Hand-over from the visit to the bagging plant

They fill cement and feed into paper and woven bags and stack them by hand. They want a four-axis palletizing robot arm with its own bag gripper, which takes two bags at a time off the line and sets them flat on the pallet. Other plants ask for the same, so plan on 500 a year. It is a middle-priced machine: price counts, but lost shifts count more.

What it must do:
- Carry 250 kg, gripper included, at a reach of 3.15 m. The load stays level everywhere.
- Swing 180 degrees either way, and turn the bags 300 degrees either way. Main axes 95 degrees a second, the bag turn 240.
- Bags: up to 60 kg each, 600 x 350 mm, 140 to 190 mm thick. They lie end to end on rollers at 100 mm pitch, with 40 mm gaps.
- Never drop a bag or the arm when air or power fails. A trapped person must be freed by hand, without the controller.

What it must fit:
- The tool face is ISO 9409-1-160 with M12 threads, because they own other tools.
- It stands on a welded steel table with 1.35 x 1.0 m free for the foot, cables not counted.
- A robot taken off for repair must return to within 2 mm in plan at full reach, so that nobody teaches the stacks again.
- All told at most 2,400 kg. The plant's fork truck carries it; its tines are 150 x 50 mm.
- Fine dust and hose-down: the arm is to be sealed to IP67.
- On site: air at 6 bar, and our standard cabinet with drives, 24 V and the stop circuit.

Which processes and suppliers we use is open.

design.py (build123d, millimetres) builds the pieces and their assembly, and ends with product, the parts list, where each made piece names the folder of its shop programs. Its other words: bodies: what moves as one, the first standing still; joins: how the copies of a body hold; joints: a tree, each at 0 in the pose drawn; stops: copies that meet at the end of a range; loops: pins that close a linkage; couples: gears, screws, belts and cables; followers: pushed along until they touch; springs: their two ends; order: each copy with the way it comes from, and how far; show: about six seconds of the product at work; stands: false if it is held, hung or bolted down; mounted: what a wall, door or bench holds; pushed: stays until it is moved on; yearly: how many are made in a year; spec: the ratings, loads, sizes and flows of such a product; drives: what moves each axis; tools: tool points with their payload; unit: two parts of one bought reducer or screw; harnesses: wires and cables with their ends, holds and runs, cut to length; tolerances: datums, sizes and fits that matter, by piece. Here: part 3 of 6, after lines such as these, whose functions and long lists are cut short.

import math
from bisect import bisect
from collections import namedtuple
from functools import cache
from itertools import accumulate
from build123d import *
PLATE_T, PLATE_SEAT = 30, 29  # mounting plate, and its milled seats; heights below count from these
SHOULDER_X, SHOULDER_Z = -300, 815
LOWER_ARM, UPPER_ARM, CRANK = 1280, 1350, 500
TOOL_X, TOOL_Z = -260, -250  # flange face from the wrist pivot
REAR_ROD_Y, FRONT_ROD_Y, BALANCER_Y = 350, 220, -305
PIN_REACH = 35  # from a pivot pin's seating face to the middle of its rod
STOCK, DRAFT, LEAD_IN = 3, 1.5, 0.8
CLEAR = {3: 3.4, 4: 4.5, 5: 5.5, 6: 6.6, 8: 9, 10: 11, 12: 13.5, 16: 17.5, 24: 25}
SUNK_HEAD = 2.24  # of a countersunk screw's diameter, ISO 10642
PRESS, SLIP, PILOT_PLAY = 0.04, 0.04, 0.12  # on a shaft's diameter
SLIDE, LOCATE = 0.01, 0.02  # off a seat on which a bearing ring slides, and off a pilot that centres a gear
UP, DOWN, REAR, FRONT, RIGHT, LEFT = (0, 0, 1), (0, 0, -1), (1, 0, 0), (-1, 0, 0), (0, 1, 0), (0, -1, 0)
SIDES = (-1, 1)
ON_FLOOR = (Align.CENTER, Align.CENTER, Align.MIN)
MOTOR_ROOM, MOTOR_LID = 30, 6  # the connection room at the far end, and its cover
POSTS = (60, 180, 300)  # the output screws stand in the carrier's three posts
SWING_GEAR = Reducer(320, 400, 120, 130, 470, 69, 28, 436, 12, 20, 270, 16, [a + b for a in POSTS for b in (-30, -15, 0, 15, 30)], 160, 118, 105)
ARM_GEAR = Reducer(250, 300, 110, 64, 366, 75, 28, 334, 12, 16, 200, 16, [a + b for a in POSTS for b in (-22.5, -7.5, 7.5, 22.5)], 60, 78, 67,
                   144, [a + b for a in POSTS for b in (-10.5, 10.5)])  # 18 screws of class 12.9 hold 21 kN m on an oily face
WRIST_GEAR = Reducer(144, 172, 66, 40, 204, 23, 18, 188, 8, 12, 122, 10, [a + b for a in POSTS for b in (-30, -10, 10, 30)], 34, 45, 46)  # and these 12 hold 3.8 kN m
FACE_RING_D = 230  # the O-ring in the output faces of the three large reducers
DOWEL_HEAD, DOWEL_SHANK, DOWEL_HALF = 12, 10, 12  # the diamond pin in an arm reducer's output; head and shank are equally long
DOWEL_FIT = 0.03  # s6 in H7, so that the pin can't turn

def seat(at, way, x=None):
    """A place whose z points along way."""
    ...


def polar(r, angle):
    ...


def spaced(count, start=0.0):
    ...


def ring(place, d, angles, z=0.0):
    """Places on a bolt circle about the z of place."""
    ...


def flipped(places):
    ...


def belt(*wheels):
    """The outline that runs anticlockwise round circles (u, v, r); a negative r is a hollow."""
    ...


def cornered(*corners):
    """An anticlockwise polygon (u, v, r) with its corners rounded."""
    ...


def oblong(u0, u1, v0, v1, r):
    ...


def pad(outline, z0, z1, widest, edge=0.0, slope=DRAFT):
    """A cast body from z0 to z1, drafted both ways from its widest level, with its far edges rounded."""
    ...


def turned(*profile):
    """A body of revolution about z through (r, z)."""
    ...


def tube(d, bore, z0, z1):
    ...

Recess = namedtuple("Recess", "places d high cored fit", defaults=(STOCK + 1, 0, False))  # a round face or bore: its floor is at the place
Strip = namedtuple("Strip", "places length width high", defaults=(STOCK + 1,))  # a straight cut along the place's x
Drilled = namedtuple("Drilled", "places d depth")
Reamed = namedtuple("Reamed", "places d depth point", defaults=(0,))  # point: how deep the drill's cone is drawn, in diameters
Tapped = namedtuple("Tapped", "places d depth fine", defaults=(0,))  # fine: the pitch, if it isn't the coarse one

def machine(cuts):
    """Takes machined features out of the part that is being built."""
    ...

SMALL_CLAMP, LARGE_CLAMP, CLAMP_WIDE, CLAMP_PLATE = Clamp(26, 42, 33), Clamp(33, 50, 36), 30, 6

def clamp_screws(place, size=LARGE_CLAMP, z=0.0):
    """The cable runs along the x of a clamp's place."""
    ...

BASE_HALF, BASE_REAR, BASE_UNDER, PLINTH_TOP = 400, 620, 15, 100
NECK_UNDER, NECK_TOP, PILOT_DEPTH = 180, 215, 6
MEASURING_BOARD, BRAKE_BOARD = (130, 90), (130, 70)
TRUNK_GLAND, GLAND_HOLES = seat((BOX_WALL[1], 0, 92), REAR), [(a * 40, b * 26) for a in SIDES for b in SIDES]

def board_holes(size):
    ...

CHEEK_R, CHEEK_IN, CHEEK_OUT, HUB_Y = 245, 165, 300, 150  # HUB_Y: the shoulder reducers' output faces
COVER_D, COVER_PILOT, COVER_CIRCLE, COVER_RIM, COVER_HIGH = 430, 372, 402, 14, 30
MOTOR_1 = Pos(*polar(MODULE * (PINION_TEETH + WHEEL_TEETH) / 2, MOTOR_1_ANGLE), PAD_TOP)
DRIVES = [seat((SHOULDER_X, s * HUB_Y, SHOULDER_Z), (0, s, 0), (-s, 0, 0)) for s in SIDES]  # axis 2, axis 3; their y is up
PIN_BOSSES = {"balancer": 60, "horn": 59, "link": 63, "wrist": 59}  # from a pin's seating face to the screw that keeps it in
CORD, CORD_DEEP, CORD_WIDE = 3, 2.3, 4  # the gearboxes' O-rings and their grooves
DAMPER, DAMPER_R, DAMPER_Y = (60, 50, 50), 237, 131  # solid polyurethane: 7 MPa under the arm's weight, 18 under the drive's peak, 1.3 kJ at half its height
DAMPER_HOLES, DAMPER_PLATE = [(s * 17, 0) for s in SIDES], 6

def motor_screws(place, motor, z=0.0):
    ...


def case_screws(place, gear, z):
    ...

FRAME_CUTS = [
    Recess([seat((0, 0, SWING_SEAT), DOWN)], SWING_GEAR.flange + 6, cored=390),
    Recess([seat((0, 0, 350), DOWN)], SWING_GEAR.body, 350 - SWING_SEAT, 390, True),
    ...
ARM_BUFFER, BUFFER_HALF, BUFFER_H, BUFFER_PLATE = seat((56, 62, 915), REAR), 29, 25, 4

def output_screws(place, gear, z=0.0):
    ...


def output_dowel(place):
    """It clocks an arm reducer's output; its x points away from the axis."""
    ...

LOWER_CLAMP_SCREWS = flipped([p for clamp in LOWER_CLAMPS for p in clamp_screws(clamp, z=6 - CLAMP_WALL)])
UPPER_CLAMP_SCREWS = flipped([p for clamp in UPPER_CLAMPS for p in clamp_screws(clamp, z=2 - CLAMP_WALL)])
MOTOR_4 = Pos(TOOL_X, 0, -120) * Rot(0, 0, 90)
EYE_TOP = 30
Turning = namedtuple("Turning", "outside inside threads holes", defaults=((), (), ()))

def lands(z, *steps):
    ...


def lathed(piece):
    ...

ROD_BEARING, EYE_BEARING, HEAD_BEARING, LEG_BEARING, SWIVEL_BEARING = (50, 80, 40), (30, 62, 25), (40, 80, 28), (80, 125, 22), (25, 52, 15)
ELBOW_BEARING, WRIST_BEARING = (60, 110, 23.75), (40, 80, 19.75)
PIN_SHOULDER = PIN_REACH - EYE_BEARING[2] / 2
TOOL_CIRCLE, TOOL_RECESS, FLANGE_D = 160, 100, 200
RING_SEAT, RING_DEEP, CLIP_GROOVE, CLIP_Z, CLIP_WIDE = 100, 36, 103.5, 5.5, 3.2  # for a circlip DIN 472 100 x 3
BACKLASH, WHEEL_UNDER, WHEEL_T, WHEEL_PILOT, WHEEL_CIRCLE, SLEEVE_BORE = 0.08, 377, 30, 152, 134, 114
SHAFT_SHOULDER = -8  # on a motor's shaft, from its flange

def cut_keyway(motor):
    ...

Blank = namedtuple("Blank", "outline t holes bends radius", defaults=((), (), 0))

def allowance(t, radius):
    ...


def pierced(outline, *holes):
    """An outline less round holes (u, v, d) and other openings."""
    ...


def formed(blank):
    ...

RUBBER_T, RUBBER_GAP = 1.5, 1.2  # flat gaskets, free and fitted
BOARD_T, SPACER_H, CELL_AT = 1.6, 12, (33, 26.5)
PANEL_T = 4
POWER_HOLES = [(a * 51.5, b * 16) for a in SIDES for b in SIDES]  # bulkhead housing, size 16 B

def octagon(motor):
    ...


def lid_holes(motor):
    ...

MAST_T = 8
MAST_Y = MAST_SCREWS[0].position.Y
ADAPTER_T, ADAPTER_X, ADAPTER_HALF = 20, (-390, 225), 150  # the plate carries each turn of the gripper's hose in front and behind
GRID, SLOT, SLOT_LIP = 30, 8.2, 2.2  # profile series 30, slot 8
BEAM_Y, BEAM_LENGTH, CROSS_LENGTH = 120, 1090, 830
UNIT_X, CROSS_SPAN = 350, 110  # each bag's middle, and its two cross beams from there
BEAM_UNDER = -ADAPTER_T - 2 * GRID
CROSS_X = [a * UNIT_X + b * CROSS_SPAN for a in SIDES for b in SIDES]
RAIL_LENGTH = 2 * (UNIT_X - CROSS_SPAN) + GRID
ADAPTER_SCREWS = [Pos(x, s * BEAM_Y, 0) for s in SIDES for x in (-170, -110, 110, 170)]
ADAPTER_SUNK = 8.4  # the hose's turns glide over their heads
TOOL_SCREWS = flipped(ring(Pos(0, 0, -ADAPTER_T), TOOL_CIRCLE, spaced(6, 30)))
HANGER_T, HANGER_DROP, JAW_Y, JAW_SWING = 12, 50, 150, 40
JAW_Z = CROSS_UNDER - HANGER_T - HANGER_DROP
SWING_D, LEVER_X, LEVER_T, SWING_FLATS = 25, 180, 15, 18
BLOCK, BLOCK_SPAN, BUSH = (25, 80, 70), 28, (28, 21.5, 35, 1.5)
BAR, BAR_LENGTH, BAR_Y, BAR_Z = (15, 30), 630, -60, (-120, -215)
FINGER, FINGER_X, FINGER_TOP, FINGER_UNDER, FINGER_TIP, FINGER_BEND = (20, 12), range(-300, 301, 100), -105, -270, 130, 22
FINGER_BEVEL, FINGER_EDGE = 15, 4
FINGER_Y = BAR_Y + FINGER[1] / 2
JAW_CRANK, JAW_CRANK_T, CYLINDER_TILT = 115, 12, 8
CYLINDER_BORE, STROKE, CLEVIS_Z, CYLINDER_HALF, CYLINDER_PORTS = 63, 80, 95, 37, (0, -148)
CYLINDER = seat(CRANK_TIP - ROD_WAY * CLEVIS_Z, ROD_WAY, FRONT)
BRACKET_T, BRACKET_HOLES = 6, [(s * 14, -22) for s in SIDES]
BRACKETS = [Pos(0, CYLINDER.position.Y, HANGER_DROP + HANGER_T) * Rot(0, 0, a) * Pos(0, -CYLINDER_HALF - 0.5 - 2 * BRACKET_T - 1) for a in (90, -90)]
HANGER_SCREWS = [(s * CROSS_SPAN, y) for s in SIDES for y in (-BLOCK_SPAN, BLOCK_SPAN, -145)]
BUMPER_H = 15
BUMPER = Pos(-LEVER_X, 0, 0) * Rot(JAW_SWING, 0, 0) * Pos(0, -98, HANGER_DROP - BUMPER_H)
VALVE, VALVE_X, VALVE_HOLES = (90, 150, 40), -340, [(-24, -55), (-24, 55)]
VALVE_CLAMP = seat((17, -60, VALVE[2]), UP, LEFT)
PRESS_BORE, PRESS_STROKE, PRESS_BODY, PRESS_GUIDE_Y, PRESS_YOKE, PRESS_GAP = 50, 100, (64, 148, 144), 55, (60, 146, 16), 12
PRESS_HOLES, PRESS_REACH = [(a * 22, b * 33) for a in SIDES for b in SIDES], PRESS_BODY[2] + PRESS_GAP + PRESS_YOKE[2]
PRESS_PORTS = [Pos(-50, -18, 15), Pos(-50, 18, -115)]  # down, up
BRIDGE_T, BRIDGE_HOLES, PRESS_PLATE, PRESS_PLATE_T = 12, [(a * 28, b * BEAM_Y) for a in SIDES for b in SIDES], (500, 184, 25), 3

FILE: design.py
def adapter_plate_blank():
    drilled = [Drilled([Pos(0, 0, ADAPTER_T) * p for p in ADAPTER_SCREWS], CLEAR[8], ADAPTER_T + 1),
               Drilled([Pos(p.position.X, p.position.Y, ADAPTER_T) for p in TOOL_SCREWS], CLEAR[12], ADAPTER_T + 1)]
    return Blank(pierced(oblong(*ADAPTER_X, -ADAPTER_HALF, ADAPTER_HALF, 15), (0, 0, 80), *[(CROSS_X[1], s * BEAM_Y, 20) for s in SIDES]), ADAPTER_T,
                 [Recess([Pos(0, 0, ADAPTER_T - 8)], TOOL_RECESS, 8, 80, True), Recess([Pos(0, 0, ADAPTER_T - ADAPTER_SUNK) * p for p in ADAPTER_SCREWS], 15, ADAPTER_SUNK),
                  *drilled, Reamed([Pos(TOOL_CIRCLE / 2, 0, ADAPTER_T)], 12, 14),
                  Tapped([Pos(VALVE_X + u, v, ADAPTER_T) for u, v in VALVE_HOLES], 6, 13)])


def make_adapter_plate():
    return formed(adapter_plate_blank())


def press_bridge_blank():
    half = BEAM_Y + GRID / 2
    return Blank(oblong(-40, 40, -half, half, 5), BRIDGE_T, [Drilled([Pos(*p, BRIDGE_T) for p in BRIDGE_HOLES + PRESS_HOLES], CLEAR[8], BRIDGE_T + 1)])


def make_press_bridge():
    return formed(press_bridge_blank())


def press_plate_blank():
    (long, wide, high), t = PRESS_PLATE, PRESS_PLATE_T
    flat = wide / 2 - 3 * t
    edge = flat + allowance(t, 2 * t) + high - 3 * t
    return Blank(pierced(oblong(-long / 2, long / 2, -edge, edge, 10), *[(*p, CLEAR[8]) for p in PRESS_HOLES]), t, (), (-flat, flat), 2 * t)


def make_press_plate():
    return formed(press_plate_blank())


def profile_cores(cells):
    return [(k - (cells - 1) / 2) * GRID for k in range(cells)]


def profile_outline(cells):
    """The section of a slotted profile, one cell wide and so many high."""
    half = [(SLOT / 2, 0), (SLOT / 2, SLOT_LIP), (8.2, SLOT_LIP), (8.2, 5.2), (4.4, 9)]
    groove = [(-u, v) for u, v in half] + half[::-1]
    points, w, h = [], GRID / 2, cells * GRID / 2
    for (c, s), long, out, slots in (((1, 0), w, h, [0]), ((0, 1), h, w, profile_cores(cells)), ((-1, 0), w, h, [0]), ((0, -1), h, w, profile_cores(cells))):
        side = [(1 - long, -out), *[(at + u, v - out) for at in slots for u, v in groove], (long - 1, -out)]
        points += [(u * c - v * s, u * s + v * c) for u, v in side]
    return points


def profile_voids(cells):
    cores = [[(u, v + at) for u, v in (polar(3.4, a) for a in spaced(12))] for at in profile_cores(cells)]
    half = [(4, -8), (8, -4.6), (12.8, -4.6), (12.8, 4.6), (8, 4.6), (4, 8)]
    return cores + [[(s * u, s * v + at + GRID / 2) for s in (1, -1) for u, v in half] for at in profile_cores(cells)[:-1]]


def profile(cells, length, holes):
    with BuildPart() as bar:
        with BuildSketch(Plane.YZ.offset(-length / 2)):
            Polygon(*profile_outline(cells), align=None)
            for void in profile_voids(cells):
                Polygon(*void, align=None, mode=Mode.SUBTRACT)
        extrude(amount=length)
        machine(holes)
    return bar.part


TOP_BEAM_HOLES = [Drilled([Pos(x, 0, GRID) for x in CROSS_X], 8.2, 2 * GRID + 1)]
CROSS_BEAM_HOLES = [Tapped([seat((a * CROSS_LENGTH / 2, 0, b * GRID), (a, 0, 0)) for a in SIDES for b in SIDES], 8, 22)]
SIDE_RAIL_SCREWS = [seat((a * (UNIT_X - CROSS_SPAN), GRID / 2, b * GRID), RIGHT) for a in SIDES for b in SIDES]
SIDE_RAIL_HOLES = [Drilled(SIDE_RAIL_SCREWS, 8.2, GRID + 1)]


def make_top_beam():
    return profile(2, BEAM_LENGTH, TOP_BEAM_HOLES)


def make_cross_beam():
    return profile(3, CROSS_LENGTH, CROSS_BEAM_HOLES)


def make_side_rail():
    return profile(3, RAIL_LENGTH, SIDE_RAIL_HOLES)


def hanger_plate_blank():
    outline = cornered((-205, -170, 8), (135, -170, 8), (135, 45, 8), (22, 45, 4), (22, -62, 8), (-22, -62, 8), (-22, 45, 4), (-205, 45, 8))
    threads = [Pos(0, 0, -HANGER_DROP) * bracket * Pos(*p) for bracket in BRACKETS for p in BRACKET_HOLES]
    return Blank(pierced(outline, *[(*p, CLEAR[8]) for p in HANGER_SCREWS]), HANGER_T, [Tapped(threads, 8, HANGER_T + 3)])


def make_hanger_plate():
    return formed(hanger_plate_blank())


def cylinder_bracket_blank():
    high = CYLINDER.position.Z - HANGER_DROP - HANGER_T
    top = 1 + allowance(BRACKET_T, BRACKET_T) + high - 2 * BRACKET_T + 20
    outline = cornered((-26, -36, 4), (26, -36, 4), (26, top, 18), (-26, top, 18))
    return Blank(pierced(outline, *[(*p, CLEAR[8]) for p in BRACKET_HOLES]), BRACKET_T, [Reamed([seat((0, 1 + 2 * BRACKET_T, high), RIGHT)], 16, BRACKET_T + 1)], (1,), BRACKET_T)


def make_cylinder_bracket():
    return formed(cylinder_bracket_blank())


BLOCK_HOLES = [Drilled([Pos(0, s * BLOCK_SPAN, HANGER_DROP) for s in SIDES], CLEAR[8], BLOCK[2] + 1),
               Recess([seat((-BLOCK[0] / 2 - 1, 0, 0), REAR)], BUSH[0], BLOCK[0] + 1, 0, True)]


def make_bearing_block():
    with BuildPart() as block:
        with Locations((0, 0, HANGER_DROP - BLOCK[2])):
            Box(*BLOCK, align=ON_FLOOR)
        machine(BLOCK_HOLES)
    return block.part


LEVER_SEAT = LEVER_X - LEVER_T / 2
SWING_END = LEVER_SEAT + LEVER_T - 0.5
SWING_SHAFT = Turning(lands(-SWING_END, (SWING_D, 2 * SWING_END)),
                      holes=[Strip([seat((0, a * SWING_FLATS / 2, s * (LEVER_SEAT + 10)), (0, a, 0)) for a in SIDES for s in SIDES], 30, 20), Tapped([seat((0, 0, s * SWING_END), (0, 0, s)) for s in SIDES], 8, 20)])


SPACER_LONG = LEVER_SEAT - CROSS_SPAN - BLOCK[0] / 2 - BUSH[3] - 0.3
JAW_SPACER = Turning(lands(-SPACER_LONG, (33, SPACER_LONG)), lands(-SPACER_LONG, (SWING_D + 0.2, SPACER_LONG)))


def make_jaw_spacer():
    return lathed(JAW_SPACER)


def make_swing_shaft():
    return lathed(SWING_SHAFT)


ON_JAW = seat((0, 0, 0), REAR)  # a plate on the swing shaft: u is the jaw's y, v its z


def swing_lever_blank():
    slant = lambda along: tuple(Vector(-along, HANGER_DROP - BUMPER_H).rotate(Axis.Z, JAW_SWING))[:2]
    back = BAR_Y - BAR[0]
    outline = cornered((*slant(-42), 30), (*slant(124), 14), (back - 24, -238, 8), (back, -238, 3), (back, -78, 24), (-25, -42, 30), (44, -42, 34), (44, 24, 30))
    with BuildSketch() as bore:
        Circle(SWING_D / 2 + 0.15)
        Rectangle(2 * SWING_D, SWING_FLATS + 0.2, mode=Mode.INTERSECT)
    threads = [seat((back, z, LEVER_T / 2), REAR) for z in BAR_Z] + [(ON_JAW * Pos(0, 0, -LEVER_X - LEVER_T / 2)).inverse() * BUMPER]
    return Blank(pierced(outline, bore.face()), LEVER_T, [Tapped(threads, 8, 18)])


def make_swing_lever():
    return formed(swing_lever_blank())


def jaw_crank_blank():
    return Blank(pierced(belt((0, 0, 25), (JAW_CRANK, 0, 15)), (0, 0, SWING_D + 0.3)), JAW_CRANK_T, [Reamed([Pos(JAW_CRANK, 0, JAW_CRANK_T)], 12, JAW_CRANK_T + 1)])


def make_jaw_crank():
    return formed(jaw_crank_blank())


FINGER_BAR_HOLES = [Drilled([seat((x, BAR[0] / 2, 0), RIGHT) for x in (*FINGER_X, -LEVER_X, LEVER_X)], CLEAR[8], BAR[0] + 1)]


def make_finger_bar():
    with BuildPart() as bar:
        Box(BAR_LENGTH, *BAR)
        machine(FINGER_BAR_HOLES)
    return bar.part


FINGER_HOLES = [Tapped([seat((0, BAR_Y, z), LEFT) for z in BAR_Z], 8, FINGER[1] + 3)]


def make_finger():
    level = FINGER_UNDER + FINGER[1] / 2
    with BuildPart() as finger:
        with BuildLine(Plane.YZ):
            FilletPolyline((FINGER_Y, FINGER_TOP), (FINGER_Y, level), (FINGER_TIP, level), radius=FINGER_BEND)
        with BuildSketch(Plane((0, FINGER_Y, FINGER_TOP))):
            Rectangle(*FINGER)
        sweep()
        with Locations(Pos(0, FINGER_TIP, FINGER_UNDER + FINGER_EDGE) * Rot(-FINGER_BEVEL, 0, 0)):
            Box(2 * FINGER[0], 100, 20, align=ON_FLOOR, mode=Mode.SUBTRACT)
        machine(FINGER_HOLES)
    return finger.part


# ---- Servo motors: z = 0 is the flange's face, the shaft points to -z, and the cables leave toward -y
LEAD_X, GLAND_HALF, GLAND_NOSE, SOCKET_Y = (-14, 4, 17), 26, 10, 22  # power, brake and resolver each have their own hole
MAIN_LEADS, WRIST_LEADS, GLAND_SQUEEZE = (11.9, 5.2, 6.1), (8.5, 5.2, 6.1), 0.4


def motor_levels(motor):
    """Where the stator begins, where the rear bearing, brake and resolver stand, and the connection room's floor"""
    floor = motor.length - MOTOR_LID - MOTOR_ROOM
    brake = floor - 20 - round(0.13 * motor.square)
    return motor.flange + 10, brake - 12, brake, floor - 18, floor


def make_motor_housing(motor):
    stator, bearing, brake, _, floor = motor_levels(motor)
    bore, race, pilot, a = 0.39 * motor.square, motor.shaft / 2 + 18, motor.pilot / 2 - 0.02, motor.square
    with BuildPart() as housing:
        with BuildSketch():
            RectangleRounded(a, a, 0.11 * a)
            with Locations(*motor_screws(Pos(), motor)):
                Circle(CLEAR[motor.screw] / 2, mode=Mode.SUBTRACT)
        extrude(amount=motor.flange)
        with BuildSketch(Plane.XY.offset(motor.flange)) as body:
            Rectangle(a - 4, a - 4)
            chamfer(body.vertices(), 0.16 * a)
            with Locations(*motor_screws(Pos(), motor)):
                Circle(1.3 * motor.screw, mode=Mode.SUBTRACT)
        extrude(amount=floor - 10 - motor.flange)
        extrude(Pos(0, 0, floor - 10) * octagon(motor), MOTOR_ROOM + 10, UP)
        add(turned((0, -7), (pilot, -7), (pilot, -5.4), (pilot - 2, -5.4), (pilot - 2, -1.8), (pilot, -1.8), (pilot, 0), (0, 0)))
        seal = motor.shaft / 2 + 3
        add(turned((0, -7), (seal, -7), (seal, 6), (race, 6), (race, 18), (bore, 18), (bore, bearing), (race, bearing), (race, brake), (bore, brake), (bore, floor - 4), (0, floor - 4)), mode=Mode.SUBTRACT)
        with Locations((0, 0, floor)):
            Cylinder(0.4 * a, MOTOR_ROOM, align=ON_FLOOR, mode=Mode.SUBTRACT)
        with Locations((0, -a / 2, floor)):
            Box(2 * GLAND_HALF, a / 2, MOTOR_ROOM, align=ON_FLOOR, mode=Mode.SUBTRACT)
        with Locations((0, 7 - a / 2, floor)):
            Box(2 * GLAND_HALF + 6, 6, MOTOR_ROOM, align=ON_FLOOR, mode=Mode.SUBTRACT)
        with Locations((0, SOCKET_Y + 7, floor)):
            Box(76, 14, 25, align=ON_FLOOR)  # the three sockets
        with Locations(*[(*p, floor + MOTOR_ROOM) for p in lid_holes(motor)]):
            Hole(2, 12)
    return housing.part


def make_motor_rotor(motor):
    stator, bearing, brake, _, floor = motor_levels(motor)
    r, journal, magnets = motor.shaft / 2, motor.shaft / 2 + 2.5, 0.25 * motor.square
    with BuildPart() as rotor:
        add(turned((motor.end_screw / 2, -motor.shaft_l), (r - 0.01, -motor.shaft_l), (r - 0.01, SHAFT_SHOULDER), (journal, SHAFT_SHOULDER), (journal, 18.1), (journal + 4, 18.1),
                   (journal + 4, stator), (magnets, stator), (magnets, bearing - 4), (journal + 4, bearing - 4), (journal + 4, bearing - 0.1), (journal, bearing - 0.1),
                   (journal, floor - 6), (0, floor - 6), (0, 28 - motor.shaft_l), (motor.end_screw / 2, 28 - motor.shaft_l)))
        with BuildSketch(Plane.YZ.offset(r - 3)):
            with Locations((0, -motor.shaft_l / 2 - 3)):
                SlotOverall(motor.shaft_l - 16, motor.key - 0.02, rotation=90)  # the key comes with the motor
        extrude(amount=6)
    return rotor.part


def make_motor_stator(motor):
    stator, bearing, *_ = motor_levels(motor)
    return tube(0.78 * motor.square, 0.5 * motor.square + 1.6, stator, bearing - 4)


def make_motor_bearing(motor):
    return tube(motor.shaft + 36, motor.shaft + 5.06, 0, 12)


def make_motor_brake(motor):
    _, _, brake, resolver, _ = motor_levels(motor)
    return tube(0.72 * motor.square, motor.shaft + 6, brake, resolver - 2)


def make_motor_resolver(motor):
    *_, resolver, floor = motor_levels(motor)
    return tube(motor.shaft + 32, motor.shaft + 6, resolver, floor - 4)


def make_motor_gland(leads):
    with BuildPart() as gland:
        Box(2 * GLAND_HALF, 14, MOTOR_ROOM)
        Box(2 * GLAND_HALF + 6, 6, MOTOR_ROOM)
        for x, d in zip(LEAD_X, leads):
            add(seat((x, -7, 0), LEFT) * turned((0, 0), (d / 2 + 3.5, 0), (d / 2 + 2, GLAND_NOSE), (0, GLAND_NOSE)))
            with Locations(seat((x, 0, 0), RIGHT)):
                Hole((d - GLAND_SQUEEZE) / 2)
    return gland.part


# ---- Cycloidal reducers: z = 0 is the output face, and the motor lies toward +z. Teeth and pins are left undrawn, and discs and crankshafts ride with the carrier
def race_r(gear):
    return (gear.hub + 0.55 * (gear.body - gear.hub)) / 2


def main_bearing_z(gear):
    return 0.25 * gear.length, 0.83 * gear.length


def carrier_posts(gear, play):
    """The three posts that join the carrier's plates, as a sketch."""
    with BuildSketch() as posts:
        for circle, angles in ((gear.out_circle, gear.out_angles), (gear.in_circle, gear.in_angles))[:1 + bool(gear.in_circle)]:
            for a in POSTS:
                half = POSTS[0] - angles[0]
                SlotArc(Edge.make_circle(circle / 2, start_angle=a - half, end_angle=a + half), 0.12 * gear.hub + 2 * play)
    return posts.sketch


def make_reducer_case(gear):
    body, pins, race, long, top = gear.body / 2 - 0.02, gear.hub / 2 + 3, race_r(gear), gear.length, gear.flange_z + gear.flange_t
    with BuildPart() as case:
        add(turned((race, 0.09 * long), (body, 0.09 * long), (body, gear.flange_z), (gear.flange / 2, gear.flange_z), (gear.flange / 2, top), (body, top), (body, long), (race, long),
                   (race, 0.76 * long), (pins, 0.76 * long), (pins, 0.32 * long), (race, 0.32 * long)))
        add(tube(gear.body + 1, gear.body - 2 * CORD_DEEP, gear.o_ring_z - CORD_WIDE / 2, gear.o_ring_z + CORD_WIDE / 2), mode=Mode.SUBTRACT)
        machine([Drilled(case_screws(Pos(), gear, top), CLEAR[gear.screw], gear.flange_t + 1)])
    return case.part


def make_reducer_carrier(gear):
    long, hub = gear.length, gear.hub / 2 - 0.02
    tracks = [p for z in main_bearing_z(gear) for p in ((hub, z - 3), (hub - 3, z), (hub, z + 3))]
    with BuildPart() as carrier:
        add(turned((0, 0), (hub, 0), *tracks, (hub, long), (0, long)))
        add(tube(gear.body, 0, 0.33 * long, 0.74 * long), mode=Mode.SUBTRACT)
        extrude(Pos(0, 0, 0.33 * long) * carrier_posts(gear, 0), 0.41 * long, UP)
        add(tube(gear.bore, 0, 0 if gear is SWING_GEAR else 0.2 * long, long), mode=Mode.SUBTRACT)
        if gear is SWING_GEAR:
            add(tube(gear.bore + 6, 0, long - 16, long - 10), mode=Mode.SUBTRACT)  # the input sleeve's track
        if gear is WRIST_GEAR:
            Hole(10)  # for the drain plug
        else:
            add(tube(FACE_RING_D + CORD_WIDE, FACE_RING_D - CORD_WIDE, 0, CORD_DEEP), mode=Mode.SUBTRACT)
        screws = Drilled(flipped(output_screws(Pos(), gear)), gear.out_screw, 1.9 * gear.out_screw) if gear is not ARM_GEAR else Drilled(output_screws(Pos(0, 0, long), gear), CLEAR[gear.out_screw], long + 1)
        if gear is ARM_GEAR:
            machine([Reamed(flipped([output_dowel(Pos())]), DOWEL_HEAD + SLIP, DOWEL_HALF + 0.5)])  # its floor keeps the pin in
        machine([screws, Drilled(ring(Pos(0, 0, long), 2 * gear.crank_r, spaced(3)), 0.11 * gear.hub, 0.85 * long)])
    return carrier.part


def make_reducer_bearing(gear):
    hub, half = gear.hub / 2 + 0.03, 0.07 * gear.length
    return turned((hub, -half), (race_r(gear), -half), (race_r(gear), half), (hub, half), (hub, 3), (hub - 3, 0), (hub, -3))


def make_reducer_seal(gear):
    return make_shaft_seal(gear.hub - 0.8, 2 * race_r(gear), 0.07 * gear.length)


def make_cycloid_disc(gear):
    with BuildPart() as disc:
        with BuildSketch():
            Circle(gear.hub / 2 + 2.5)
            Circle(gear.bore / 2 + 2, mode=Mode.SUBTRACT)
            add(carrier_posts(gear, 2), mode=Mode.SUBTRACT)
            with PolarLocations(gear.crank_r, 3):
                Circle(0.08 * gear.hub, mode=Mode.SUBTRACT)
        extrude(amount=0.19 * gear.length)
    return disc.part


def make_reducer_crankshaft(gear):
    long, journal, wheel = gear.length, 0.11 * gear.hub, 2 * gear.crank_r - gear.sun - 1
    line = lands(0.15 * long, (journal, 0.18 * long), (0.16 * gear.hub, 0.41 * long), (journal, 0.26 * long + 2), (wheel, 0.13 * long))
    return turned((0, line[0][1]), *line, (0, line[-1][1]))


def make_input_gear(gear, motor):
    with BuildPart() as sun:
        add(tube(gear.sun, motor.shaft, -motor.shaft_l - 1, SHAFT_SHOULDER))
        cut_keyway(motor)
    return sun.part


SLEEVE_TOP = WHEEL_UNDER + 5 - NECK_TOP


def make_input_sleeve():
    long, nose = SWING_GEAR.length, SWING_GEAR.bore - 0.1
    line = lands(long - 26, (nose, 10.1), (nose + 6, 5.8), (nose, 12.1), (SWING_GEAR.sun, 18), (WHEEL_PILOT - SLIP, SLEEVE_TOP - long - 20))
    with BuildPart() as sleeve:
        add(turned((SLEEVE_BORE / 2, line[0][1]), *line, (SLEEVE_BORE / 2, SLEEVE_TOP)))
        machine([Drilled(ring(Pos(0, 0, SLEEVE_TOP), WHEEL_CIRCLE, spaced(8)), 8, 19)])
    return sleeve.part


# ---- Bearings, nuts and seals
def make_inner_ring(bore, outside, width):
    r, ridge = (bore + 0.3 * (outside - bore)) / 2, (bore + 0.75 * (outside - bore)) / 2
    return turned((bore / 2, 0), (r, 0), (r, 0.25 * width), (ridge, 0.25 * width), (ridge, 0.75 * width), (r, 0.75 * width), (r, width), (bore / 2, width))


def make_outer_ring(bore, outside, width):
    lip, ridge, low, high = (bore + 0.3 * (outside - bore)) / 2 + 0.3, (bore + 0.75 * (outside - bore)) / 2 + 0.03, 0.25 * width - 0.03, 0.75 * width + 0.03
    return turned((ridge, 0), (outside / 2, 0), (outside / 2, width), (ridge, width), (ridge, width - 1), (lip, width - 1), (lip, high), (ridge, high), (ridge, low), (lip, low), (lip, 1), (ridge, 1))


# Taper roller bearings 30208 and 30212, to their data sheets. race, lean: the angles of the cup's raceway and of the rollers; apex: where their cones meet; reach: from there to a roller
Taper = namedtuple("Taper", "bore outside width cone cup corner roller count race lean apex reach")
WRIST_TAPER = Taper(*WRIST_BEARING, 18, 16, 1.5, 9.4, 17, 13.856, 11.992, -131.026, 144.387)
ELBOW_TAPER = Taper(*ELBOW_BEARING, 22, 19, 2, 11.8, 19, 14.931, 13.126, -170.172, 187.151)


def make_taper_cup(taper):
    slope = math.tan(math.radians(taper.race))
    with BuildPart() as cup:
        Cylinder(taper.outside / 2, taper.cup, align=ON_FLOOR)
        fillet(cup.edges().filter_by(GeomType.CIRCLE).sort_by(Axis.Z)[0], 1.5)
        Cone(0.04 - taper.apex * slope, 0.04 + (taper.cup - taper.apex) * slope, taper.cup, align=ON_FLOOR, mode=Mode.SUBTRACT)
    return cup.part


def make_taper_cone(taper):
    """With its rollers and their cage."""
    half, lean = math.radians(taper.race - taper.lean), math.radians(taper.lean)
    long, front = 0.68 * taper.cone, taper.width - taper.cone
    low, high = taper.width - 0.87 * taper.cone, taper.width - 0.19 * taper.cone  # the raceway lies between two ribs
    r_low, r_high = ((z - taper.apex) * math.tan(lean - half) + 0.05 for z in (low, high))
    cage, flare, sheet, rib = (taper.bore + taper.outside) / 4 + 0.2 * taper.roller, 0.41 * taper.cone * math.tan(lean), 0.12 * taper.roller, 0.35 * taper.roller
    with BuildPart() as cone:
        with Locations((0, 0, (low + high) / 2)):
            Cone(cage - flare, cage + flare, 0.82 * taper.cone)
            Cone(cage - flare - sheet, cage + flare - sheet, 0.82 * taper.cone, mode=Mode.SUBTRACT)
        with Locations(*[Rot(0, 0, a) * Pos(0, 0, taper.apex) * Rot(0, taper.lean, 0) * Pos(0, 0, taper.reach) for a in spaced(taper.count)]):
            Cone((taper.reach - long / 2) * math.tan(half), (taper.reach + long / 2) * math.tan(half), long)
        with BuildSketch(Plane.XZ):
            Polygon((taper.bore / 2, front), (r_low + sheet, front), (r_low + sheet, low), (r_low, low), (r_high, high), (r_high + rib, high), (r_high + rib, taper.width),
                    (taper.bore / 2, taper.width), align=None)
        revolve(axis=Axis.Z)
        fillet(cone.edges().filter_by(GeomType.CIRCLE).group_by(Axis.Z)[-1].sort_by(SortBy.RADIUS)[0], taper.corner)
    return cone.part


def make_lock_nut(d, outside, high):
    with BuildPart() as nut:
        add(turned((d / 2, 0), (outside / 2 - 2, 0), (outside / 2, 2), (outside / 2, high), (d / 2, high)))
        with PolarLocations(outside / 2, 4):
            Box(5, 6, 3 * high, mode=Mode.SUBTRACT)
    return nut.part


def make_shaft_seal(bore, outside, width):
    """Its lip points to +z, and holds back what is on that side."""
    return turned((bore / 2, 0), (outside / 2, 0), (outside / 2, width), (outside / 2 - 2, width), (outside / 2 - 2, 2), (bore / 2 + 2.5, 2), (bore / 2 + 2.5, width - 1), (bore / 2, width - 1))


def make_sealing_cap(d, width):
    rim = d / 2 + 0.45  # its rubber is oversize
    return turned((0, -2), (rim - 2, -2), (rim - 2, -width), (rim, -width), (rim, 0), (5, 0), (4, -1), (0, -1))


def make_o_ring(bore, cord):
    with BuildPart() as o_ring:
        Torus((bore + cord) / 2, cord / 2)
    return o_ring.part


def make_circlip():
    """DIN 472: 8.4 wide at its back, 9.2 at its lugs."""
    r = CLIP_GROOVE / 2 - 0.05
    with BuildPart() as clip:
        with BuildSketch():
            Circle(r)
            with Locations((2.2, 0)):
                Circle(r - 6.2, mode=Mode.SUBTRACT)
            with Locations((r, 0)):
                Rectangle(30, 26, mode=Mode.SUBTRACT)
            with Locations(*[polar(r - 4.7, s * 19) for s in SIDES]):
                Circle(4.5)
                Circle(1.75, mode=Mode.SUBTRACT)
        extrude(amount=3)
    return clip.part


# ---- Fasteners
CAP_HEAD = {3: 5.5, 4: 7, 6: 10, 8: 13, 10: 16, 12: 18, 16: 24}


def hexagon(flats, z0, z1, mode=Mode.ADD):
    extrude(Face(Wire.make_polygon([(*polar(flats / math.sqrt(3), a), z0) for a in spaced(6)])), z1 - z0, UP, mode=mode)


@cache
def make_cap_screw(d, length):
    head = CAP_HEAD[d] / 2
    with BuildPart() as screw:
        add(turned((0, -length), (d / 2, -length), (d / 2, 0), (head, 0), (head, 0.9 * d), (head - 0.1 * d, d), (0, d)))
        hexagon(0.8 * d, 0.45 * d, d, Mode.SUBTRACT)
    return screw.part


@cache
def make_button_screw(d, length):
    with BuildPart() as screw:
        add(turned((0, -length), (d / 2, -length), (d / 2, 0), (0.875 * d, 0), (0.875 * d, 0.1 * d), (0.7 * d, 0.35 * d), (0.42 * d, 0.55 * d), (0, 0.55 * d)))
        hexagon(0.62 * d, 0.15 * d, d, Mode.SUBTRACT)
    return screw.part


def make_sunk_screw(d, length):
    head = SUNK_HEAD * d / 2
    with BuildPart() as screw:
        add(turned((0, -length), (d / 2, -length), (d / 2, d / 2 - head), (head, 0), (0, 0)))
        hexagon(0.62 * d, -0.4 * d, 0, Mode.SUBTRACT)
    return screw.part


def make_hexagon_bolt(d, length):
    with BuildPart() as bolt:
        add(tube(d, 0, -length, 0))
        hexagon(1.5 * d, 0, 0.625 * d)
    return bolt.part


def make_set_screw(d, length):
    with BuildPart() as screw:
        add(tube(d, 0, -length, 0))
        hexagon(d / 2, -0.4 * d, 0, Mode.SUBTRACT)
    return screw.part


def make_diamond_pin():
    """Its head bears on two narrow lands, at +y and -y, so it clocks a piece without fighting the pilot that centres it. It is pressed home to the head, at z = 0"""
    r, land, shank = (DOWEL_HEAD - LOCATE) / 2, 0.1 * DOWEL_HEAD, (DOWEL_SHANK + DOWEL_FIT) / 2
    with BuildPart() as pin:
        with BuildSketch():
            Polygon((0.6 * r, 0), (land, r + 0.1), (-land, r + 0.1), (-0.6 * r, 0), (-land, -r - 0.1), (land, -r - 0.1), align=None)
        extrude(amount=DOWEL_HALF)
        add(turned((0, 0), (r, 0), (r, DOWEL_HALF - 3), (r - LEAD_IN, DOWEL_HALF), (0, DOWEL_HALF)), mode=Mode.INTERSECT)
        add(turned((0, -DOWEL_HALF), (shank - 0.3, -DOWEL_HALF), (shank, 1 - DOWEL_HALF), (shank, 0), (0, 0)))
    return pin.part


def make_nut(d, flats, high):
    with BuildPart() as nut:
        hexagon(flats, 0, high)
        Hole(d / 2)
    return nut.part


def make_locking_nut():
    with BuildPart() as nut:
        add([make_nut(10, 16, 8.4), turned((5, 8.4), (7.5, 8.4), (6.4, 11.4), (5, 11.4))])
    return nut.part


def make_board_post():
    with BuildPart() as post:
        hexagon(5.5, 0, SPACER_H)
        add(tube(3, 0, -6, 0))
        add(tube(3, 0, SPACER_H - 7, SPACER_H), mode=Mode.SUBTRACT)
    return post.part


def make_shoulder_screw(size):
    line = lands(-size.length - size.thread_length, (size.thread, size.thread_length), (size.d - SLIP, size.length), (size.head, size.head_high))
    with BuildPart() as screw:
        add(turned((0, line[0][1]), *line, (0, size.head_high)))
        hexagon(size.d / 2, 0.45 * size.head_high, size.head_high, Mode.SUBTRACT)
    return screw.part


def make_oil_plug():
    with BuildPart() as plug:
        add(turned((0, -14), (10, -14), (10, 0), (12.5, 0), (12.5, 4), (0, 4)))
        hexagon(10, -3, 4, Mode.SUBTRACT)
    return plug.part


def make_drain_coupling():
    with BuildPart() as coupling:
        add(turned((0, -14), (10, -14), (10, 0), (13, 0), (13, 22), (18, 22), (18, 36), (15, 39), (0, 39)))
        hexagon(34, 0, 10)
    return coupling.part


GREASE_NIPPLE_D = 10  # thread, major diameter
GREASE_NIPPLE_DEEP = 5.5  # length of the thread
GREASE_NIPPLE_AF = 11  # hexagon, across flats
GREASE_NIPPLE_BODY = 3  # height of the hexagon
GREASE_NIPPLE_ANGLE = 0  # the head's lean from the thread's axis
GREASE_NIPPLE_Z = 3  # height at which the head's axis leaves the thread's
GREASE_NIPPLE_OUT = 0  # along the head's axis to its foot
GREASE_NIPPLE_HEAD = 6.5  # diameter of the head's bead, which the coupler grips


def make_grease_nipple():
    lean = math.radians(GREASE_NIPPLE_ANGLE)
    along = (math.sin(lean), 0, math.cos(lean))
    with BuildPart() as nipple:
        Cylinder(GREASE_NIPPLE_D / 2, GREASE_NIPPLE_DEEP, align=(Align.CENTER, Align.CENTER, Align.MAX))
        chamfer(nipple.edges().group_by(Axis.Z)[0], 0.6)
        with BuildSketch():
            RegularPolygon(GREASE_NIPPLE_AF / 2, 6, major_radius=False, rotation=30)  # a flat faces +x
        extrude(amount=GREASE_NIPPLE_BODY)
        with BuildSketch(Plane(origin=(0, 0, GREASE_NIPPLE_Z), x_dir=(along[2], 0, -along[0]), z_dir=(0, -1, 0))):  # half the head
            f = GREASE_NIPPLE_OUT
            Polygon((0, 0), (3, 0), (3, f), (2.45, f + 1.4), (2.45, f + 2.8), (GREASE_NIPPLE_HEAD / 2, f + 3.8), (GREASE_NIPPLE_HEAD / 2, f + 4.9), (1.6, f + 7.5), (0, f + 7.5), align=None)
        revolve(axis=Axis((0, 0, GREASE_NIPPLE_Z), along))
        with Locations(Plane(origin=(0, 0, GREASE_NIPPLE_Z), x_dir=(along[2], 0, -along[0]), z_dir=along).offset(GREASE_NIPPLE_OUT + 7.5)):
            Cylinder(1, 1, mode=Mode.SUBTRACT)
            with Locations((0, 0, -0.9)):
                Sphere(0.9)  # the ball that closes it
        with Locations((0, 0, -GREASE_NIPPLE_DEEP)):
            Cylinder(1.25, GREASE_NIPPLE_DEEP + GREASE_NIPPLE_Z, align=(Align.CENTER, Align.CENTER, Align.MIN), mode=Mode.SUBTRACT)
    return nipple.part


def make_breather():
    with BuildPart() as breather:
        add(turned((0, -9), (8, -9), (8, 8), (5, 10), (0, 10)))
        hexagon(19, 0, 5)
        add(tube(11, 0, -9, 7), mode=Mode.SUBTRACT)  # its cap is porous
    return breather.part


def make_buffer(high, stud):
    return turned((0, -stud), (4, -stud), (4, 0), (20, 0), (20, high - 2), (18, high), (0, high))


def make_damper():
    with BuildPart() as damper:
        Box(*DAMPER, align=ON_FLOOR)
        fillet(damper.edges().filter_by(Axis.Z), 4)
        with Locations(*[(*p, DAMPER[2]) for p in DAMPER_HOLES]):
            CounterBoreHole(CLEAR[6] / 2, 5.5, DAMPER[2] - DAMPER_PLATE)
    return damper.part


def make_arm_buffer():
    with BuildPart() as buffer:
        add(pad(oblong(-BUFFER_HALF, BUFFER_HALF, -BUFFER_HALF, BUFFER_HALF, 6), 0, BUFFER_H, 0, 3))
        with Locations((0, 0, BUFFER_H)):
            CounterBoreHole(CLEAR[6] / 2, 6, BUFFER_H - BUFFER_PLATE)
    return buffer.part


def make_cable_clamp(size, bore, plate=0):
    """plate: a tapped cover plate, for screws that come from under the clamp."""
    with BuildPart() as clamp:
        extrude(oblong(-CLAMP_WIDE / 2, CLAMP_WIDE / 2, -size.long / 2, size.long / 2, 7), size.high + plate, UP)
        with Locations(seat((0, 0, size.high / 2), REAR)):
            Hole(bore / 2)
        add([p * turned((0, 0), (CLEAR[6] / 2, 0), (CLEAR[6] / 2, size.high), (3, size.high), (3, 2 * size.high), (0, 2 * size.high)) for p in clamp_screws(Pos(), size)], mode=Mode.SUBTRACT)
    return clamp.part


TWIN_BUNDLE, ARM_BUNDLE, MOTOR_BUNDLE, HOSE_BUNDLE, TRUNK_D = 25, 20, 18, 16, 30
GLAND_T, POT_D, POT_LONG, PROTECTOR_R = 20, 46, 32, 55
COLLAR_D, COLLAR_T, COLLAR_GAP = 66, 9, 8  # the potting's collar, free and fitted

def make_bend_protector():
    """It lies in a clamp, along z, and its mouth flares so that hose and cable can't bend tighter."""
    r, half = HOSE_BUNDLE / 2, CLAMP_WIDE / 2
    flare = lambda radius, angle: Vector(r + PROTECTOR_R, half) + Vector(polar(radius, 180 - angle))
    with BuildPart() as protector:
        with BuildSketch(Plane.XZ):
            with BuildLine():
                ThreePointArc(*[flare(PROTECTOR_R, a) for a in (0, 20, 40)])
                Line(flare(PROTECTOR_R, 40), flare(PROTECTOR_R - 3, 40))
                ThreePointArc(flare(PROTECTOR_R - 3, 40), flare(PROTECTOR_R - 5, 20), flare(PROTECTOR_R - 7, 0))
                Polyline(flare(PROTECTOR_R - 7, 0), (TWIN_BUNDLE / 2, half), (TWIN_BUNDLE / 2, -half), (r + 7, -half), (r + 7, -half - 3), (r, -half - 3), (r, half))
            make_face()
        revolve(axis=Axis.Z)
    return protector.part


def make_trunk_gland():
    """It presses the potting's collar against the wall."""
    with BuildPart() as gland:
        extrude(pierced(oblong(-50, 50, -40, 40, 8), (0, 0, POT_D), *[(*p, CLEAR[6]) for p in GLAND_HOLES]), GLAND_T, UP)
        add(tube(POT_D + 10, POT_D, GLAND_T, POT_LONG))
        add(tube(COLLAR_D + 4, 0, 0, COLLAR_GAP), mode=Mode.SUBTRACT)
    return gland.part


def make_trunk_potting():
    return turned((TRUNK_D / 2, COLLAR_GAP - COLLAR_T), *lands(COLLAR_GAP - COLLAR_T, (COLLAR_D, COLLAR_T), (POT_D, POT_LONG - COLLAR_GAP)), (TRUNK_D / 2, POT_LONG))


# ---- Sockets on the connector plate
def make_power_socket():
    with BuildPart() as socket:
        extrude(pierced(oblong(-56.5, 56.5, -21.5, 21.5, 4), *[(*p, CLEAR[4]) for p in POWER_HOLES]), 4, UP)
        extrude(oblong(-46.5, 46.5, -21.5, 21.5, 5), 29, UP)
        extrude(oblong(-42, 42, -17, 17, 3), 20, DOWN)
    return socket.part


def make_round_socket(d, high, bore=0):
    with BuildPart() as socket:
        add(turned((0, -20), (10, -20), (10, 0), (d / 2, 0), (d / 2, high), (0, high)))
        hexagon(26, 0, 6)
        if bore:
            Hole(bore / 2)
    return socket.part


def make_air_inlet():
    """A bulkhead fitting with a hand slide valve, whose sleeve shuts the air off and vents the robot's side."""
    with BuildPart() as inlet:
        add([make_round_socket(20, 50, 8), tube(28, 18, 14, 36)])
    return inlet.part


def make_button_boot():
    """A dome whose plunger follows the button into the hole."""
    return turned((0, -2.6), (1.8, -2.6), (1.8, 4.5), (5.3, 4), (6.6, 2), (2.9, 2), (2.9, -3.5), (4.25, -3.5), (4.25, 0), (8, 0), (8, 2), (6, 5), (0, 6))


# ---- The gripper's bought parts
def make_slot_nut():
    with BuildPart() as nut:
        with BuildSketch(Plane.YZ):
            Polygon((-7.8, 0), (-7.8, -2.8), (-4.6, -6), (4.6, -6), (7.8, -2.8), (7.8, 0), align=None)
        extrude(amount=10, both=True)
        Hole(4)
    return nut.part


TIE_MOUNT_H = 8
# The lines of the rear cylinders are tied along the top beams' upper slots: left outside, right outside, left inside
TIE_MOUNTS = [[seat((x, beam * BEAM_Y + s * GRID / 2, -ADAPTER_T - GRID / 2), (0, s, 0)) for x in xs] for beam, s, xs in ((-1, -1, (-160, 180)), (1, 1, (-160, 180)), (-1, 1, (-330, 140)))]


def make_tie_mount():
    with BuildPart() as mount:
        Box(16, 14, TIE_MOUNT_H, align=ON_FLOOR)
        with Locations((0, 0, TIE_MOUNT_H / 2)):
            Box(8, 14, 3, mode=Mode.SUBTRACT)
        with BuildSketch(Plane.YZ):
            Polygon(*[(s * u, v) for s in SIDES for u, v in [(4, 0), (4, -SLOT_LIP), (6, -SLOT_LIP), (4, -5)][::-s]], align=None)
        extrude(amount=4, both=True)
    return mount.part


def make_jaw_bush():
    bore, outside = SWING_D / 2 + 0.04, BUSH[0] / 2 + 0.04
    return turned((bore, BUSH[3] - BUSH[1]), (outside, BUSH[3] - BUSH[1]), (outside, 0), (BUSH[2] / 2, 0), (BUSH[2] / 2, BUSH[3]), (bore, BUSH[3]))


def make_end_cap(cells):
    with BuildPart() as cap:
        extrude(oblong(-GRID / 2, GRID / 2, -cells * GRID / 2, cells * GRID / 2, 2), 4, UP)
        with Locations(*[(0, at + GRID / 2, -8) for at in profile_cores(cells)[:-1]]):
            Box(25.6 + 2 * PRESS, 9.2, 8, align=ON_FLOOR)
    return cap.part


ANGLE_LEG, ANGLE_T, ANGLE_HOLE = 58, 4, 45


def make_corner_bracket():
    """One leg lies on z = 0 and the other against y = 0."""
    with BuildPart() as bracket:
        with BuildSketch(Plane.YZ):
            Polygon((0, 0), (ANGLE_LEG, 0), (ANGLE_LEG, ANGLE_T), (ANGLE_T, ANGLE_LEG), (0, ANGLE_LEG), align=None)
        extrude(amount=14, both=True)
        with Locations((0, ANGLE_T, ANGLE_T)):
            Box(21, ANGLE_LEG, ANGLE_LEG, align=(Align.CENTER, Align.MIN, Align.MIN), mode=Mode.SUBTRACT)
        machine([Drilled([Pos(0, ANGLE_HOLE, ANGLE_T), seat((0, ANGLE_T, ANGLE_HOLE), RIGHT)], CLEAR[8], ANGLE_T + 1)])
    return bracket.part


PORT_OUT = CYLINDER_HALF + 18
SENSOR = (14, 96, 12)  # it comes fitted in its cylinder's dovetail slot, and reads the piston's magnet over the whole stroke
JAW_SENSOR, JAW_SENSOR_PLUG = seat((0, CYLINDER_HALF - 2, -78), RIGHT), Pos(0, 0, SENSOR[2] + 8)
PRESS_SENSOR, PRESS_SENSOR_PLUG = seat((-PRESS_BODY[0] / 2, 50, -68), FRONT, LEFT), seat((0, SENSOR[1] / 2 + 8, 18), RIGHT)


def hand_vent():
    """It empties a cylinder past its check valve. Its button is sunk in a collar, so that nothing presses it by chance."""
    return turned((0, 0), (5, 0), (5, 15), (3, 15), (3, 12), (0, 12))


def sensor_slot():
    with BuildPart() as slot:
        with BuildSketch(Plane.XZ):
            Polygon((-2, 0), (-3.2, -2), (3.2, -2), (2, 0), align=None)
        extrude(amount=SENSOR[1] / 2, both=True)
    return slot.part


def make_sensor(plug):
    with BuildPart() as sensor:
        Box(*SENSOR, align=ON_FLOOR)
        add(sensor_slot())
        add([plug * tube(8, 0, -9, 0), plug * tube(13, 0, -20, -8)])
    return sensor.part


def make_cylinder_body():
    with BuildPart() as body:
        Box(2 * CYLINDER_HALF, 2 * CYLINDER_HALF, 30)
        chamfer(body.edges().filter_by(Axis.Z), 5)
        add(turned((0, -162), (CYLINDER_HALF - 2, -162), (CYLINDER_HALF, -160), (CYLINDER_HALF, -135), (CYLINDER_HALF - 2, -135), (CYLINDER_HALF - 2, -15), (0, -15)))
        Cylinder(7.97, 2 * CYLINDER_HALF + 16, rotation=(0, 90, 0))  # trunnions
        add([seat((0, 0, z), RIGHT) * tube(14, 0, CYLINDER_HALF - 3, PORT_OUT) for z in CYLINDER_PORTS])  # push-in fittings with pilot check valves
        add([seat((0, PORT_OUT - 9, z), way) * hand_vent() for z, way in zip(CYLINDER_PORTS, (UP, DOWN))])
        add([tube(CYLINDER_BORE, 0, -135, STROKE - 105), tube(20.06, 0, -30, 15), JAW_SENSOR * sensor_slot()], mode=Mode.SUBTRACT)
        for z, way in zip(CYLINDER_PORTS, (DOWN, UP)):  # air ways
            machine([Drilled([seat((0, PORT_OUT, z), RIGHT)], 6, PORT_OUT - 13), Drilled([seat((0, 18, z), way)], 4, 28)])
    return body.part


def make_cylinder_rod():
    with BuildPart() as rod:
        add([tube(CYLINDER_BORE - 0.1, 0, -135, -105), tube(20, 0, -105, CLEVIS_Z - 40)])
        with Locations((0, 0, CLEVIS_Z - 13)):
            Box(29.8, 26, 54)
        with Locations((0, 0, CLEVIS_Z)):
            Box(JAW_CRANK_T + 1, 30, 52, mode=Mode.SUBTRACT)
            Cylinder(6, 40, rotation=(0, 90, 0), mode=Mode.SUBTRACT)
    return rod.part


def make_press_cylinder_body():
    """z = 0 is its rear face."""
    long = PRESS_BODY[2]
    with BuildPart() as body:
        with Locations((0, 0, -long)):
            Box(*PRESS_BODY, align=ON_FLOOR)
        chamfer(body.edges().filter_by(Axis.Z), 3)
        elbows = [port * Pos(0, 0, -22) for port in PRESS_PORTS]
        add([p * shape for p in elbows for shape in (tube(14, 0, -7, 22), seat((0, 0, 0), REAR) * tube(12, 0, 0, 19), tube(20, 0, -9, 9))])  # push-in elbows with throttles and pilot check valves
        add([p * seat((0, 0, 0), way) * hand_vent() for p, way in zip(elbows, (LEFT, RIGHT))])
        add([tube(PRESS_BORE, 0, 11 - long, -11), tube(20.06, 0, -long, 11 - long), *[Pos(0, s * PRESS_GUIDE_Y) * tube(25.06, 0, -long, 0) for s in SIDES]], mode=Mode.SUBTRACT)
        add(PRESS_SENSOR * sensor_slot(), mode=Mode.SUBTRACT)
        machine([Drilled([Pos(*p) for p in PRESS_HOLES], 8, 16), Drilled(PRESS_PORTS, 6, 25), Drilled([p * seat((1, 0, 0), FRONT) for p in elbows], 4, 52),
                 Drilled([p * seat((50, 0, 0), way) for p, way in zip(elbows, (UP, DOWN))], 3, 6)])  # threads, air ways
    return body.part


def make_press_cylinder_rod():
    yoke = PRESS_YOKE[2] - PRESS_REACH
    with BuildPart() as rod:
        add([tube(PRESS_BORE - 0.1, 0, 11 + PRESS_STROKE - PRESS_BODY[2], -11), tube(20, 0, yoke, -20), *[Pos(0, s * PRESS_GUIDE_Y) * tube(25, 0, yoke, -2) for s in SIDES]])
        with Locations((0, 0, -PRESS_REACH)):
            Box(*PRESS_YOKE, align=ON_FLOOR)
        machine([Drilled([Pos(*p, yoke) for p in PRESS_HOLES], 8, PRESS_YOKE[2])])
    return rod.part


PRESS_OUTLETS = [seat((-VALVE[0] / 2 - 14, y, 26), FRONT) for y in (12, 36, -36, -12)]
VALVE_OUTLETS = [seat((x, s * (VALVE[1] / 2 + 14), 26), (0, s, 0)) for s in SIDES for x in (-33, -11, 11, 33)]
JAW_INPUTS = [seat((x, s * (VALVE[1] / 2 + 6), 9), (0, s, 0)) for s in SIDES for x in (-22, 22)]
PRESS_INPUTS = [seat((-VALVE[0] / 2 - 6, y, 9), FRONT) for y in (58, -58)]
VALVE_INLETS = [seat((x, 48, VALVE[2] + LARGE_CLAMP.high / 2), LEFT) for x in (34, 12)]  # air, signals


def make_valve_block():
    with BuildPart() as block:
        Box(*VALVE, align=ON_FLOOR)
        chamfer(block.edges().filter_by(Axis.Y), 2)
        with Locations(*[(s * VALVE[0] / 6, 0, VALVE[2]) for s in SIDES]):
            Box(3, 84, 20, mode=Mode.SUBTRACT)  # between its three valves
        with Locations((22, 68, VALVE[2] - 2)):
            Box(42, 12, 30, align=ON_FLOOR)
        add([port * tube(15, 0, -15, 0) for port in VALVE_OUTLETS + PRESS_OUTLETS + VALVE_INLETS])
        add([socket * tube(8, 0, -7, 0) for socket in JAW_INPUTS + PRESS_INPUTS])
        with Locations(*VALVE_HOLES):
            Hole(CLEAR[6] / 2)
        machine([Drilled(clamp_screws(VALVE_CLAMP), 6, 17)])
    return block.part


# ---- Where each copy sits, on which body, how it is joined, and the order of assembly
PLACES, BODIES, JOINS = {}, {"base": []}, []


def put(piece, body, *places):
    """Enters copies of a piece, and gives their names."""
    known = PLACES.setdefault(piece, [])
    names = [f"{piece}-{len(known) + k + 1}" for k in range(len(places))]
    known += places
    BODIES.setdefault(body, []).extend(names)
    return names


def joined(names, to, how):
    JOINS.extend([name, to[0], how] for name in names)
    return names


def point(place, x=0.0, y=0.0, z=0.0):
    return [round(v, 3) for v in (place * Pos(x, y, z)).position]


def heading(place, way=UP):
    return [round(v, 6) for v in (place * Pos(way)).position - place.position]


def step(names, way=UP, travel=60):
    return {"put": names, "from": list(way), "travel": travel}


def driven(piece, body, places, travel=60):
    """Steps for fasteners, which go in along their own axes."""
    ways = {}
    for name, place in zip(put(piece, body, *places), places):
        ways.setdefault(tuple(heading(place)), []).append(name)
    return [step(names, way, travel) for way, names in ways.items()]


def group(name, first, steps, way, travel):
    return [{"group": name, "steps": [{"put": first}, *steps]}, step(["@" + name], way, travel)]


def bearing(name, place, inner_body, outer_body, shaft=None, housing=None):
    """Both rings; shaft and housing are named where the fit is a press fit."""
    inner, outer = put(f"{name} inner ring", inner_body, place), put(f"{name} outer ring", outer_body, place)
    return (joined(inner, shaft, "press") if shaft else inner) + (joined(outer, housing, "press") if housing else outer)


def reducer(name, gear, place, case_body, carrier_body):
    return [*put(f"{name} reducer case", case_body, place), *put(f"{name} reducer carrier", carrier_body, place), *put(f"{name} reducer shaft seal", case_body, place * Pos(0, 0, 0.09 * gear.length)),
            *put(f"{name} reducer main bearing", case_body, *[place * Pos(0, 0, z) for z in main_bearing_z(gear)]),
            *put(f"{name} reducer cycloid disc", carrier_body, *[place * Pos(0, 0, f * gear.length) for f in (0.34, 0.54)]),
            *put(f"{name} reducer crankshaft", carrier_body, *ring(place, 2 * gear.crank_r, spaced(3)))]


def reducer_rings(name, gear, place, case_body, carrier_body):
    """Steps for the O-rings on a reducer's case and in its output face."""
    steps = [step(put(f"{name} case O-ring", case_body, place * Pos(0, 0, gear.o_ring_z)), heading(place, UP if gear.o_ring_z > gear.flange_z else DOWN), 80)]
    return steps if gear is WRIST_GEAR else [*steps, step(put("Output O-ring", carrier_body, place * Pos(0, 0, CORD_DEEP / 2)), heading(place, DOWN), 20)]


def motor_unit(axis, name, motor, place, body, gear, turn=0.0):
    """A motor with its O-ring and keyed gear, and its flange screws."""
    rotor, shaft, inward = f"rotor {axis}", place * Rot(0, 0, turn), heading(place, DOWN)
    parts = [*put(f"{name} housing", body, place), *put(f"{name} stator", body, place), *put(f"{name} rotor", rotor, shaft), *put(f"{name} brake", body, place),
             *put(f"{name} resolver", body, place), *put(f"{name} bearing", body, place * Pos(0, 0, 6), place * Pos(0, 0, motor_levels(motor)[1]))]
    tip = shaft * Pos(0, 0, -motor.shaft_l - 1) * Rot(180, 0, 0)
    steps = [step(put(f"{name} O-ring", body, place * Pos(0, 0, -3.6)), inward, 100), step(put(gear, rotor, shaft), inward, 100),
             *driven(f"{name} shaft washer", rotor, [tip]), *driven(f"{name} shaft screw, thread lock", rotor, [tip * Pos(0, 0, 0.75 * motor.end_screw)])]
    return [*group(f"motor {axis}", parts, steps, heading(place), 130), *driven(f"{name} screw", body, motor_screws(place, motor, motor.flange), 300)]


def gland_of(motor, place):
    return place * Pos(0, 7 - motor.square / 2, motor.length - MOTOR_LID - MOTOR_ROOM / 2)


def motor_cover(name, motor, place, body, number):
    rim = place * Pos(0, 0, motor.length - MOTOR_LID)
    return [step(joined(put(f"{name} gland", body, gland_of(motor, place)), [f"{name} housing-{number}"], "press"), heading(place)),
            *driven(f"{name} gasket", body, [rim], 30), *driven(f"{name} cover", body, [rim * Pos(0, 0, RUBBER_GAP)], 30),
            *driven("Motor cover screw", body, [rim * Pos(*p, RUBBER_GAP + MOTOR_LID) for p in lid_holes(motor)], 30)]


def pivot_pin(place, body, into, boss):
    return [step(joined(put("Pivot pin", body, place), into, "press"), heading(place)), *driven("Pin screw, thread lock", body, flipped([place * Pos(0, 0, -PIN_BOSSES[boss])]), 40)]


def dampers(body, places):
    return [*driven("Damper", body, places, 40), *driven("Plate screw", body, [p * Pos(*hole, DAMPER_PLATE) for p in places for hole in DAMPER_HOLES])]


def eye_on(pin, neck):
    return seat(point(pin, z=PIN_REACH), heading(pin), neck)


def eye_bearing(pin, pin_body, rod_body, eye):
    return step(bearing("Eye bearing", pin * Pos(0, 0, PIN_SHOULDER), pin_body, rod_body, housing=[eye]), heading(pin))


def eye_lock(pin, pin_body, rod_body, eye):
    return [*driven("Pivot lock nut", pin_body, [pin * Pos(0, 0, PIN_SHOULDER + EYE_BEARING[2])], 30),
            step(joined(put("Eye cap", rod_body, pin * Pos(0, 0, PIN_REACH + EYE_TOP)), [eye], "press"), heading(pin), 20)]


def levelling_rod(body, piece, pins, way):
    """A welded rod with its bearings, and its two eyes; pins: each pin's place and body."""
    ends = [Vector(point(pin, z=PIN_REACH)) for pin, _ in pins]
    necks = [tuple((ends[1] - ends[0]).normalized() * s) for s in (1, -1)]
    pipe = put(piece, body, seat(ends[0], necks[0]))
    eyes = joined(put("Rod eye", body, *[eye_on(pin, neck) for (pin, _), neck in zip(pins, necks)]), pipe, "weld")  # MAG single-bevel butt welds on the stubs, fully penetrated and crack tested: 18 MPa at 7.7 kN
    steps = [step([eye], neck) for eye, neck in zip(eyes, necks[::-1])] + [eye_bearing(*pin, body, eye) for pin, eye in zip(pins, eyes)]
    return group(body, pipe, steps, way, 70), eyes


def clamp(piece, body, place, size=LARGE_CLAMP):
    return [*driven(piece, body, [place]), *clamp_closed(body, place, size)]


def clamp_closed(body, place, size):
    return driven("Clamp screw" if size is LARGE_CLAMP else "Small clamp screw", body, clamp_screws(place, size, size.high), 70)


def protected_clamp(body, place):
    """A clamp that is closed round a bend protector, whose mouth looks along its x."""
    halves = put("Hose clamp", body, place)
    return [step(halves + put("Bend protector", body, place * seat((0, 0, LARGE_CLAMP.high / 2), REAR)), heading(place)), *clamp_closed(body, place, LARGE_CLAMP)]


def board(piece, size, wall):
    """A board on four spacers; wall lies on the face that carries it."""
    posts = [wall * Pos(*p) for p in board_holes(size)]
    on_panel = size is BRAKE_BOARD  # face down: its buttons reach into the wall
    place = wall * Pos(0, 0, SPACER_H + BOARD_T * on_panel) * Rot(0, 180 * on_panel, 0)
    steps = driven("Board spacer" if on_panel else "Board post", "base", posts, 20)
    if on_panel:
        steps += sealed_screws("Spacer", flipped([p * Pos(0, 0, -PANEL_T) for p in posts]), 0.5)
    return [*steps, step(put(piece, "base", place), heading(wall), 30 if on_panel else 180), *driven("Board screw", "base", [p * Pos(0, 0, SPACER_H + BOARD_T) for p in posts], 20)]


def sealed_screws(name, places, washer):
    """Screws that pass into the connector box have sealing washers."""
    return [*driven(f"{name} washer", "base", places, 40), *driven(f"{name} screw", "base", [p * Pos(0, 0, washer) for p in places], 40)]


BASE = Pos(0, 0, PLATE_SEAT)
SHOULDER = BASE * Pos(SHOULDER_X, 0, SHOULDER_Z)
ELBOW = SHOULDER * Pos(0, 0, LOWER_ARM)
WRIST = ELBOW * Pos(-UPPER_ARM, 0, 0)
TOOL = WRIST * Pos(TOOL_X, 0, TOOL_Z)
BALANCER = ELBOW * Pos(0, BALANCER_Y, 0)
PANEL = BASE * seat((BASE_REAR, 0, 0), REAR)
MAST = WRIST * seat((0, MAST_Y + MAST_T, 0), LEFT)
MOTORS = [BASE * MOTOR_1, *[BASE * drive * Pos(0, 0, CHEEK_OUT - HUB_Y + COVER_HIGH) for drive in DRIVES], WRIST * MOTOR_4]
MOTOR_COPY = {1: 3, 2: 1, 3: 2, 4: 1}  # by axis, as they are fitted
JAWS = [TOOL * Pos(s * UNIT_X, 0) * Rot(0, 0, a) * Pos(0, -JAW_Y, JAW_Z) for s in SIDES for a in (0, 180)]
PRESSES = [TOOL * Pos(s * UNIT_X, 0, BEAM_UNDER - BRIDGE_T) for s in SIDES]
